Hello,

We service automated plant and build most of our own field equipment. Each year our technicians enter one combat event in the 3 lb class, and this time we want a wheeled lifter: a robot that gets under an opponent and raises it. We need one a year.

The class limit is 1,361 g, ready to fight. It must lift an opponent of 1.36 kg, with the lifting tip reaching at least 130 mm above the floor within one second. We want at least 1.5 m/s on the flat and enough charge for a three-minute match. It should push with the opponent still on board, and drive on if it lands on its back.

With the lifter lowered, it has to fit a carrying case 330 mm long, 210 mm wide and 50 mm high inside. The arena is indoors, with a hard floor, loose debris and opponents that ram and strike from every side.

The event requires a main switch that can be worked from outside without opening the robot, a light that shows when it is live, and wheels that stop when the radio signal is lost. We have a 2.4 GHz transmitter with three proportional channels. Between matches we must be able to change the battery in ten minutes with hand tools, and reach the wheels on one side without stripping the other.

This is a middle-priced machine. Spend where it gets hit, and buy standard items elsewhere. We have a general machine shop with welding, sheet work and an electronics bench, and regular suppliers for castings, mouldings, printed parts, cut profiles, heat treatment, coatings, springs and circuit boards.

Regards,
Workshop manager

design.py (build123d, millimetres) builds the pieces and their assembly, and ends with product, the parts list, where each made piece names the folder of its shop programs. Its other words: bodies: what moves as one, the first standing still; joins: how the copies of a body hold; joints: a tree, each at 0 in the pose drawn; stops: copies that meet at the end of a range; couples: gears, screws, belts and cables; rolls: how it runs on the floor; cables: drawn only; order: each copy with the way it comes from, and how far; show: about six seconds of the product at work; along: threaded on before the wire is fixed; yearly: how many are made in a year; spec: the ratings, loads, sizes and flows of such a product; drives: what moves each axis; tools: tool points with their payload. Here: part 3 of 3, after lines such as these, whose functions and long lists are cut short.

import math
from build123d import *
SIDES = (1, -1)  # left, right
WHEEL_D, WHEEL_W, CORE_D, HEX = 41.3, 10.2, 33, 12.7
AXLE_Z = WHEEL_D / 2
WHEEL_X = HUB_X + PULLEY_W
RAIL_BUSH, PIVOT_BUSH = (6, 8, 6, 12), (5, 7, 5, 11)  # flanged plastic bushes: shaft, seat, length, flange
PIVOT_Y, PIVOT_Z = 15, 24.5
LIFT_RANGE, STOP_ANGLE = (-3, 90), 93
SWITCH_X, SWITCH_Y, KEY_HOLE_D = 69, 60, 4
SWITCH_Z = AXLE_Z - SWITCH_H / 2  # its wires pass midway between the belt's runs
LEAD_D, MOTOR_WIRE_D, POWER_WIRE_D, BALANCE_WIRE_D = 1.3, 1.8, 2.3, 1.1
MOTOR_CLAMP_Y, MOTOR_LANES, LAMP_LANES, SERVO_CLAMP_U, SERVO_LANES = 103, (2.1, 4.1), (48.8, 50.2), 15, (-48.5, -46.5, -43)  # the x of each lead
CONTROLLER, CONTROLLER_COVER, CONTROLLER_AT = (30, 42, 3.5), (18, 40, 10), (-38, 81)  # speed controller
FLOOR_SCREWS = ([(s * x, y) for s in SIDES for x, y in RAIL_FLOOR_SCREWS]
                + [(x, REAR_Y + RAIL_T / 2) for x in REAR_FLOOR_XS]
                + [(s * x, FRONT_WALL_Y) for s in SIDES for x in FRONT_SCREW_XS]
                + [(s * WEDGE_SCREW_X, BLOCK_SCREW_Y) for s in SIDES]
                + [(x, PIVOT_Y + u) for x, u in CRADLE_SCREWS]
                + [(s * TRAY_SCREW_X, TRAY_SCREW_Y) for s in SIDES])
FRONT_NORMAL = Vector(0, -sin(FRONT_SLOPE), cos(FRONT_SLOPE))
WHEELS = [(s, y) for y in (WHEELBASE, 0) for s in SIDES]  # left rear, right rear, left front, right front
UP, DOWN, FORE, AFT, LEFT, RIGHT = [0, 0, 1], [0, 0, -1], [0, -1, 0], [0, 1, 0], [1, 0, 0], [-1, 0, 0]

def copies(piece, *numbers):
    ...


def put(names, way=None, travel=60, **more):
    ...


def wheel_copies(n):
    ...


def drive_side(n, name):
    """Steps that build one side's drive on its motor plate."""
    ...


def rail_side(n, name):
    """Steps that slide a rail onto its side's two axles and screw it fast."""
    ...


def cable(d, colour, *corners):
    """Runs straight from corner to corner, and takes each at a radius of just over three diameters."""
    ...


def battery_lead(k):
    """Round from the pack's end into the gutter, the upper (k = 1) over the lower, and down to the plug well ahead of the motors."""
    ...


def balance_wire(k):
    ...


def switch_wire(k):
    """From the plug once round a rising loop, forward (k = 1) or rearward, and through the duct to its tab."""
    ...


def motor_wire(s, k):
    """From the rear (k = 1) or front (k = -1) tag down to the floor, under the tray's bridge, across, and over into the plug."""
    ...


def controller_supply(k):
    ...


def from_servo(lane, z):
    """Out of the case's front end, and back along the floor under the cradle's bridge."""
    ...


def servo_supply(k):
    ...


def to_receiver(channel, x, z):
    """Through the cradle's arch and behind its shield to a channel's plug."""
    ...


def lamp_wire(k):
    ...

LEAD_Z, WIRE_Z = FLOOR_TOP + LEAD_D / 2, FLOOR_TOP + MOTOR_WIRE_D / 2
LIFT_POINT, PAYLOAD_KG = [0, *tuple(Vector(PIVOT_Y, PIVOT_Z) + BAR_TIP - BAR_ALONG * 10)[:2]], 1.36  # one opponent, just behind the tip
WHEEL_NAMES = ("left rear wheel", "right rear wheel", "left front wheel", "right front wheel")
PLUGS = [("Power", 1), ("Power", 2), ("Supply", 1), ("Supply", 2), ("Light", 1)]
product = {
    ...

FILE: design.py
    "bodies": {
        "chassis": ["Floor plate-1"],
        **{name: wheel_copies(n) for n, name in enumerate(WHEEL_NAMES, 1)},
        "arm": ["Arm lever-1", "Arm bar-1", "Arm hub-1", "Pivot pin-1", "Servo horn-1", "Servo output-1", "Horn screw-1",
                "Horn sleeve-1", "Cushion-1", "Lever screw-1", "Pin screw-1", *copies("Bar screw", 1, 2)],
        "switch screw": ["Main switch contact-1"],
    },
    "joins": [
        *[[f"Pulley-{n}", hub, "press"] for n, hub in enumerate(copies("Rear hub", 1, 2) + copies("Front hub", 1, 2), 1)],
        *[[f"Wheel bush-{n}", f"Front hub-{(n + 1) // 2}", "press"] for n in (1, 2, 3, 4)],
        *[[standoff, "Floor plate-1", "press"] for standoff in copies("Standoff", 1, 2, 3, 4)],  # clinched: the sheet flows into a groove under the head
        *[[f"Pivot bush-{n}", "Servo cradle-1", "press"] for n in (1, 2)], ["Rail bush-1", "Left rail-1", "press"], ["Rail bush-2", "Right rail-1", "press"],
        ["Cushion-1", "Arm lever-1", "press"], ["Horn sleeve-1", "Cushion-1", "press"],
        *[[f"Lid insert-{n}", host, "press"] for n, host in enumerate(("Front wall-1", "Front wall-1", "Corner block-1", "Corner block-2"), 1)],  # pressed in hot
        ["Lamp lens-1", "Power lamp-1", "press"],  # as the lamp is sold
        # Patch and pads stick by their own adhesive backing
        ["Patch-1", "Lid-1", "glue"], ["Battery pad-1", "Floor plate-1", "glue"], ["Battery pad-2", "Lid-1", "glue"],
        ["Receiver pad-1", "Floor plate-1", "glue"], ["Receiver-1", "Receiver pad-1", "glue"],
        ["Controller pad-1", "Floor plate-1", "glue"], ["Speed controller-1", "Controller pad-1", "glue"],
        ["Balance plug-1", "Battery tray-1", "rests"],
        *[[f"{kind} socket-{n}", "Control board-1", "solder"] for kind, n in PLUGS], *[[piece, "Control board-1", "solder"] for piece in ("Fuse holder-1", "Power transistor-1", "Voltage monitor-1")],
        # Plugs and fuse are pushed in and pulled out by hand; their contacts and, on the JST plugs, a catch hold them
        *[[f"{kind} plug-{n}", f"{kind} socket-{n}", "press"] for kind, n in PLUGS], ["Fuse-1", "Fuse holder-1", "press"],
        *[[plug, "Speed controller-1", "press"] for plug in copies("Motor plug", 1, 2)], *[[plug, "Receiver-1", "press"] for plug in copies("Channel plug", 1, 2, 3)],
    ],
    "joints": [
        *[{"name": name, "type": "hinge", "on": "chassis", "moves": name, "at": [s * (WHEEL_X + WHEEL_W / 2), y, AXLE_Z], "axis": LEFT} for name, (s, y) in zip(WHEEL_NAMES, WHEELS)],
        {"name": "lift", "type": "hinge", "on": "chassis", "moves": "arm", "at": [0, PIVOT_Y, PIVOT_Z], "axis": RIGHT, "range": list(LIFT_RANGE)},  # the radio's end points: on the down stop; 3 degrees off the upper stop
        {"name": "main switch", "type": "screw", "on": "chassis", "moves": "switch screw", "at": [SWITCH_X, SWITCH_Y, SWITCH_Z], "axis": UP, "pitch": 0.8, "range": [0, 720]},  # on; two turns out is off
    ],
    "stops": [{"joint": "lift", "at": LIFT_RANGE[0], "between": ["Arm lever-1", "Front wall-1"]}],
    "couples": [{"follows": WHEEL_NAMES[n + 1], "drive": WHEEL_NAMES[n - 1], "between": copies("Pulley", n + 2, n), "belt": f"Belt-{n}"} for n in (1, 2)],
    # At 11.1 V a gearmotor gives 795 rpm free (1.7 m/s), and 0.29 N m at the controller's limit of 4 A. The tyres of one side slip first: at 0.12 N m,
    # or at 0.25 N m with an opponent on the arm, which the rated 0.12 N m then speeds up at 4 m/s2.
    # An opponent just behind the tip takes 1.7 N m to hold and 1.9 N m to raise in 0.8 s; the robot then rests on its front wheels and wedge lips.
    # Both rated torques are continuous, a third of stall. The cheeks, the guide slot and the down stop take the arm's rams and side blows; the servo only lifts.
    "drives": [
        *[{"joint": WHEEL_NAMES[n - 1], "by": [f"Drive gearbox-{n}", f"Drive shaft-{n}"], "rated": 0.12, "peak": 0.29, "speed": 4770} for n in (1, 2)],
        {"joint": "lift", "by": ["Servo case-1", "Servo output-1"], "rated": 1.9, "peak": 5.7, "speed": 400},
    ],
    "tools": [{"on": "Arm bar-1", "at": LIFT_POINT, "payload_kg": PAYLOAD_KG}],
    "rolls": {"along": FORE, "wheels": [[name, f"Wheel tread-{n}"] for n, name in enumerate(WHEEL_NAMES, 1)]},
    # Rails:  11.1 V, 13.5 A at most, from the battery through its XT30 plug, a 15 A blade fuse in a 20 A holder, and the main switch.
    #         5 V, 1 A, from the speed controller, for the receiver.
    # Loads:  speed controller (8 A): VH plug at the board, two 18 AWG wires; channels 1 and 2 by two flat servo leads.
    #         Left and right motor (4 A each at the limit): a bridge of the controller, which also brakes them, VH plug, two 20 AWG wires.
    #         Servo (5.5 A at stall), with its own position sensor: VH plug at the board, two 18 AWG wires; channel 3 by a flat servo lead.
    #         Power lamp: behind the switch and the low-voltage cut-off, so it is lit whenever the loads are live; PH plug, twin lead.
    # Guard:  the fuse takes a short circuit. The controller cuts a stalled motor back to 1.7 A after 3 s, and stops both under 9.9 V.
    #         Behind the main switch, a transistor in the common return of all loads opens when the pack stays under 9.6 V for 2 s, and holds until
    #         the switch is turned off and on. The monitor's resistors and capacitors aren't drawn.
    #         The pack is charged outside the robot; its balance plug is connected only to the charger.
    # Stop:   the main switch, XT30 plug and two 18 AWG wires, cuts every rail. On loss of signal the controller stops the wheels and the receiver holds the arm still.
    # Solder joints at the motors and the switch are sleeved with heat-shrink, which isn't drawn
    "cables": [
        *[cable(POWER_WIRE_D, colour, *battery_lead(k)) for k, colour in ((1, "black"), (-1, "red"))],
        *[cable(BALANCE_WIRE_D, colour, *balance_wire(k)) for k, colour in zip((-1.5, -0.5, 0.5, 1.5), ("black", "blue", "yellow", "red"))],
        *[cable(POWER_WIRE_D, "red", *switch_wire(k)) for k in SIDES],
        *[cable(MOTOR_WIRE_D, colour, *motor_wire(s, k)) for s in SIDES for k, colour in ((1, "red"), (-1, "black"))],
        *[cable(MOTOR_WIRE_D, colour, *supply(k)) for supply in (controller_supply, servo_supply) for k, colour in enumerate(("red", "black"))],
        *[cable(LEAD_D, "brown", (x, CONTROLLER_AT[1] - CONTROLLER[1] / 2, 7), *to_receiver(channel, x, 7)) for channel, x in ((1, -31), (2, -36))],
        cable(LEAD_D, "brown", *from_servo(SERVO_LANES[2], LEAD_Z), *to_receiver(3, SERVO_LANES[2], LEAD_Z)),
        *[cable(LEAD_D, colour, *lamp_wire(k)) for k, colour in ((1, "red"), (-1, "black"))],
    ],
    # Each piece on the floor stands on its pegs or tabs, or is screwed to one that does; the floor screws then go in at one step, from below an open fixture.
    # With the lid off, the battery, the fuse, every plug and the board come out, and the lifter comes out whole on its four floor screws.
    "order": [
        put("Floor plate-1"), put(copies("Standoff", 1, 2, 3, 4), DOWN, 20),
        {"group": "front", "steps": [put("Front wall-1"), put(copies("Lid insert", 1, 2), UP), put(copies("Wedge block", 1, 2), FORE), put(copies("Block screw", 1, 2), AFT)]}, put("@front", UP),
        drive_side(1, "left"), put("@left drive", UP), drive_side(2, "right"), put("@right drive", UP), *rail_side(1, "left"), *rail_side(2, "right"),
        {"group": "rear", "steps": [put("Rear wall-1"), put(["Power lamp-1", "Lamp lens-1"], AFT), put("Lamp nut-1", FORE)]},
        put("@rear", AFT), put(copies("Wall screw", 1, 2, 3, 4), AFT), put("Battery tray-1", UP),
        {"group": "lifter", "steps": [
            put("Servo cradle-1"), *[put(f"Pivot bush-{n}", path=[[-s * PIVOT_BUSH[2], 0, 0], [0, 0, 40]]) for n, s in enumerate(SIDES, 1)],
            {"group": "servo", "steps": [put(["Servo case-1", "Servo output-1"]), put("Servo horn-1", LEFT), put("Horn screw-1", LEFT)]}, put("@servo", UP),
            {"group": "arm", "steps": [put("Arm lever-1"), put("Cushion-1", LEFT), put("Arm bar-1", UP), put(copies("Bar screw", 1, 2), UP), put("Arm hub-1", UP)]},
            put("@arm", UP), put("Pivot pin-1", LEFT), put("Pin screw-1", DOWN), put("Horn sleeve-1", LEFT), put("Lever screw-1", LEFT),
            put(copies("Servo screw", 1, 2, 3, 4), RIGHT)]},  # last, so that the servo has found its place on the cushion
        put("@lifter", UP), put(copies("Floor screw", *range(1, len(FLOOR_SCREWS) + 1)), DOWN, 20),
        {"group": "board", "steps": [put("Control board-1"), put(["Power transistor-1", "Voltage monitor-1"], UP), put([f"{kind} socket-{n}" for kind, n in PLUGS] + ["Fuse holder-1"], UP), put("Fuse-1", UP)]},
        put("@board", UP), put(copies("Board screw", 1, 2, 3, 4), UP),
        put(["Receiver pad-1", "Controller pad-1", "Battery pad-1"], UP), put(["Receiver-1", "Speed controller-1"], UP),
        *[put(plug, path=[[0, 7, 0], [0, 0, 50]]) for plug in copies("Channel plug", 1, 2, 3)],
        put([f"{kind} plug-{n}" for kind, n in PLUGS[2:]] + copies("Motor plug", 1, 2), UP), put("Power plug-2", path=[[6.3, 0, 0], [0, 0, 50]]),
        put("Left wedge-1", FORE), put("Right wedge-1", FORE), put(copies("Wedge screw", 1, 2), tuple(FRONT_NORMAL)),
        put(copies("Flange screw", 1, 2), LEFT), put(copies("Flange screw", 3, 4), RIGHT),
        put("Battery-1", UP), put("Balance plug-1", UP), put("Power plug-1", path=[[0, 6.3, 0], [0, 0, 50]]),
        {"group": "lid", "steps": [put("Lid-1"), put("Battery pad-2", DOWN)]}, put("@lid", UP),
        put(copies("Front lid screw", 1, 2) + copies("Rear lid screw", 1, 2), UP), put("Patch-1", UP),
    ],
    "show": [
        {"move": {"lift": LIFT_RANGE[0]}, "seconds": 0.4},
        {"move": {"roll": 160}, "seconds": 1.3},
        {"move": {"lift": LIFT_RANGE[1]}, "seconds": 1.1},
        {"move": {"roll": 240}, "seconds": 0.8},
        {"move": {"lift": 0}, "seconds": 1.0},
        {"move": {"roll": 0}, "seconds": 1.4},
    ],
    "spec": {"grams": 1350, "volts": 11.1,  # the mass, with 15 g of wire, is an estimate, just under the class limit of 1,361 g
             "loads": [{"on": "Arm bar-1", "newtons": 9.81 * PAYLOAD_KG, "way": DOWN, "at": LIFT_POINT}]},
}
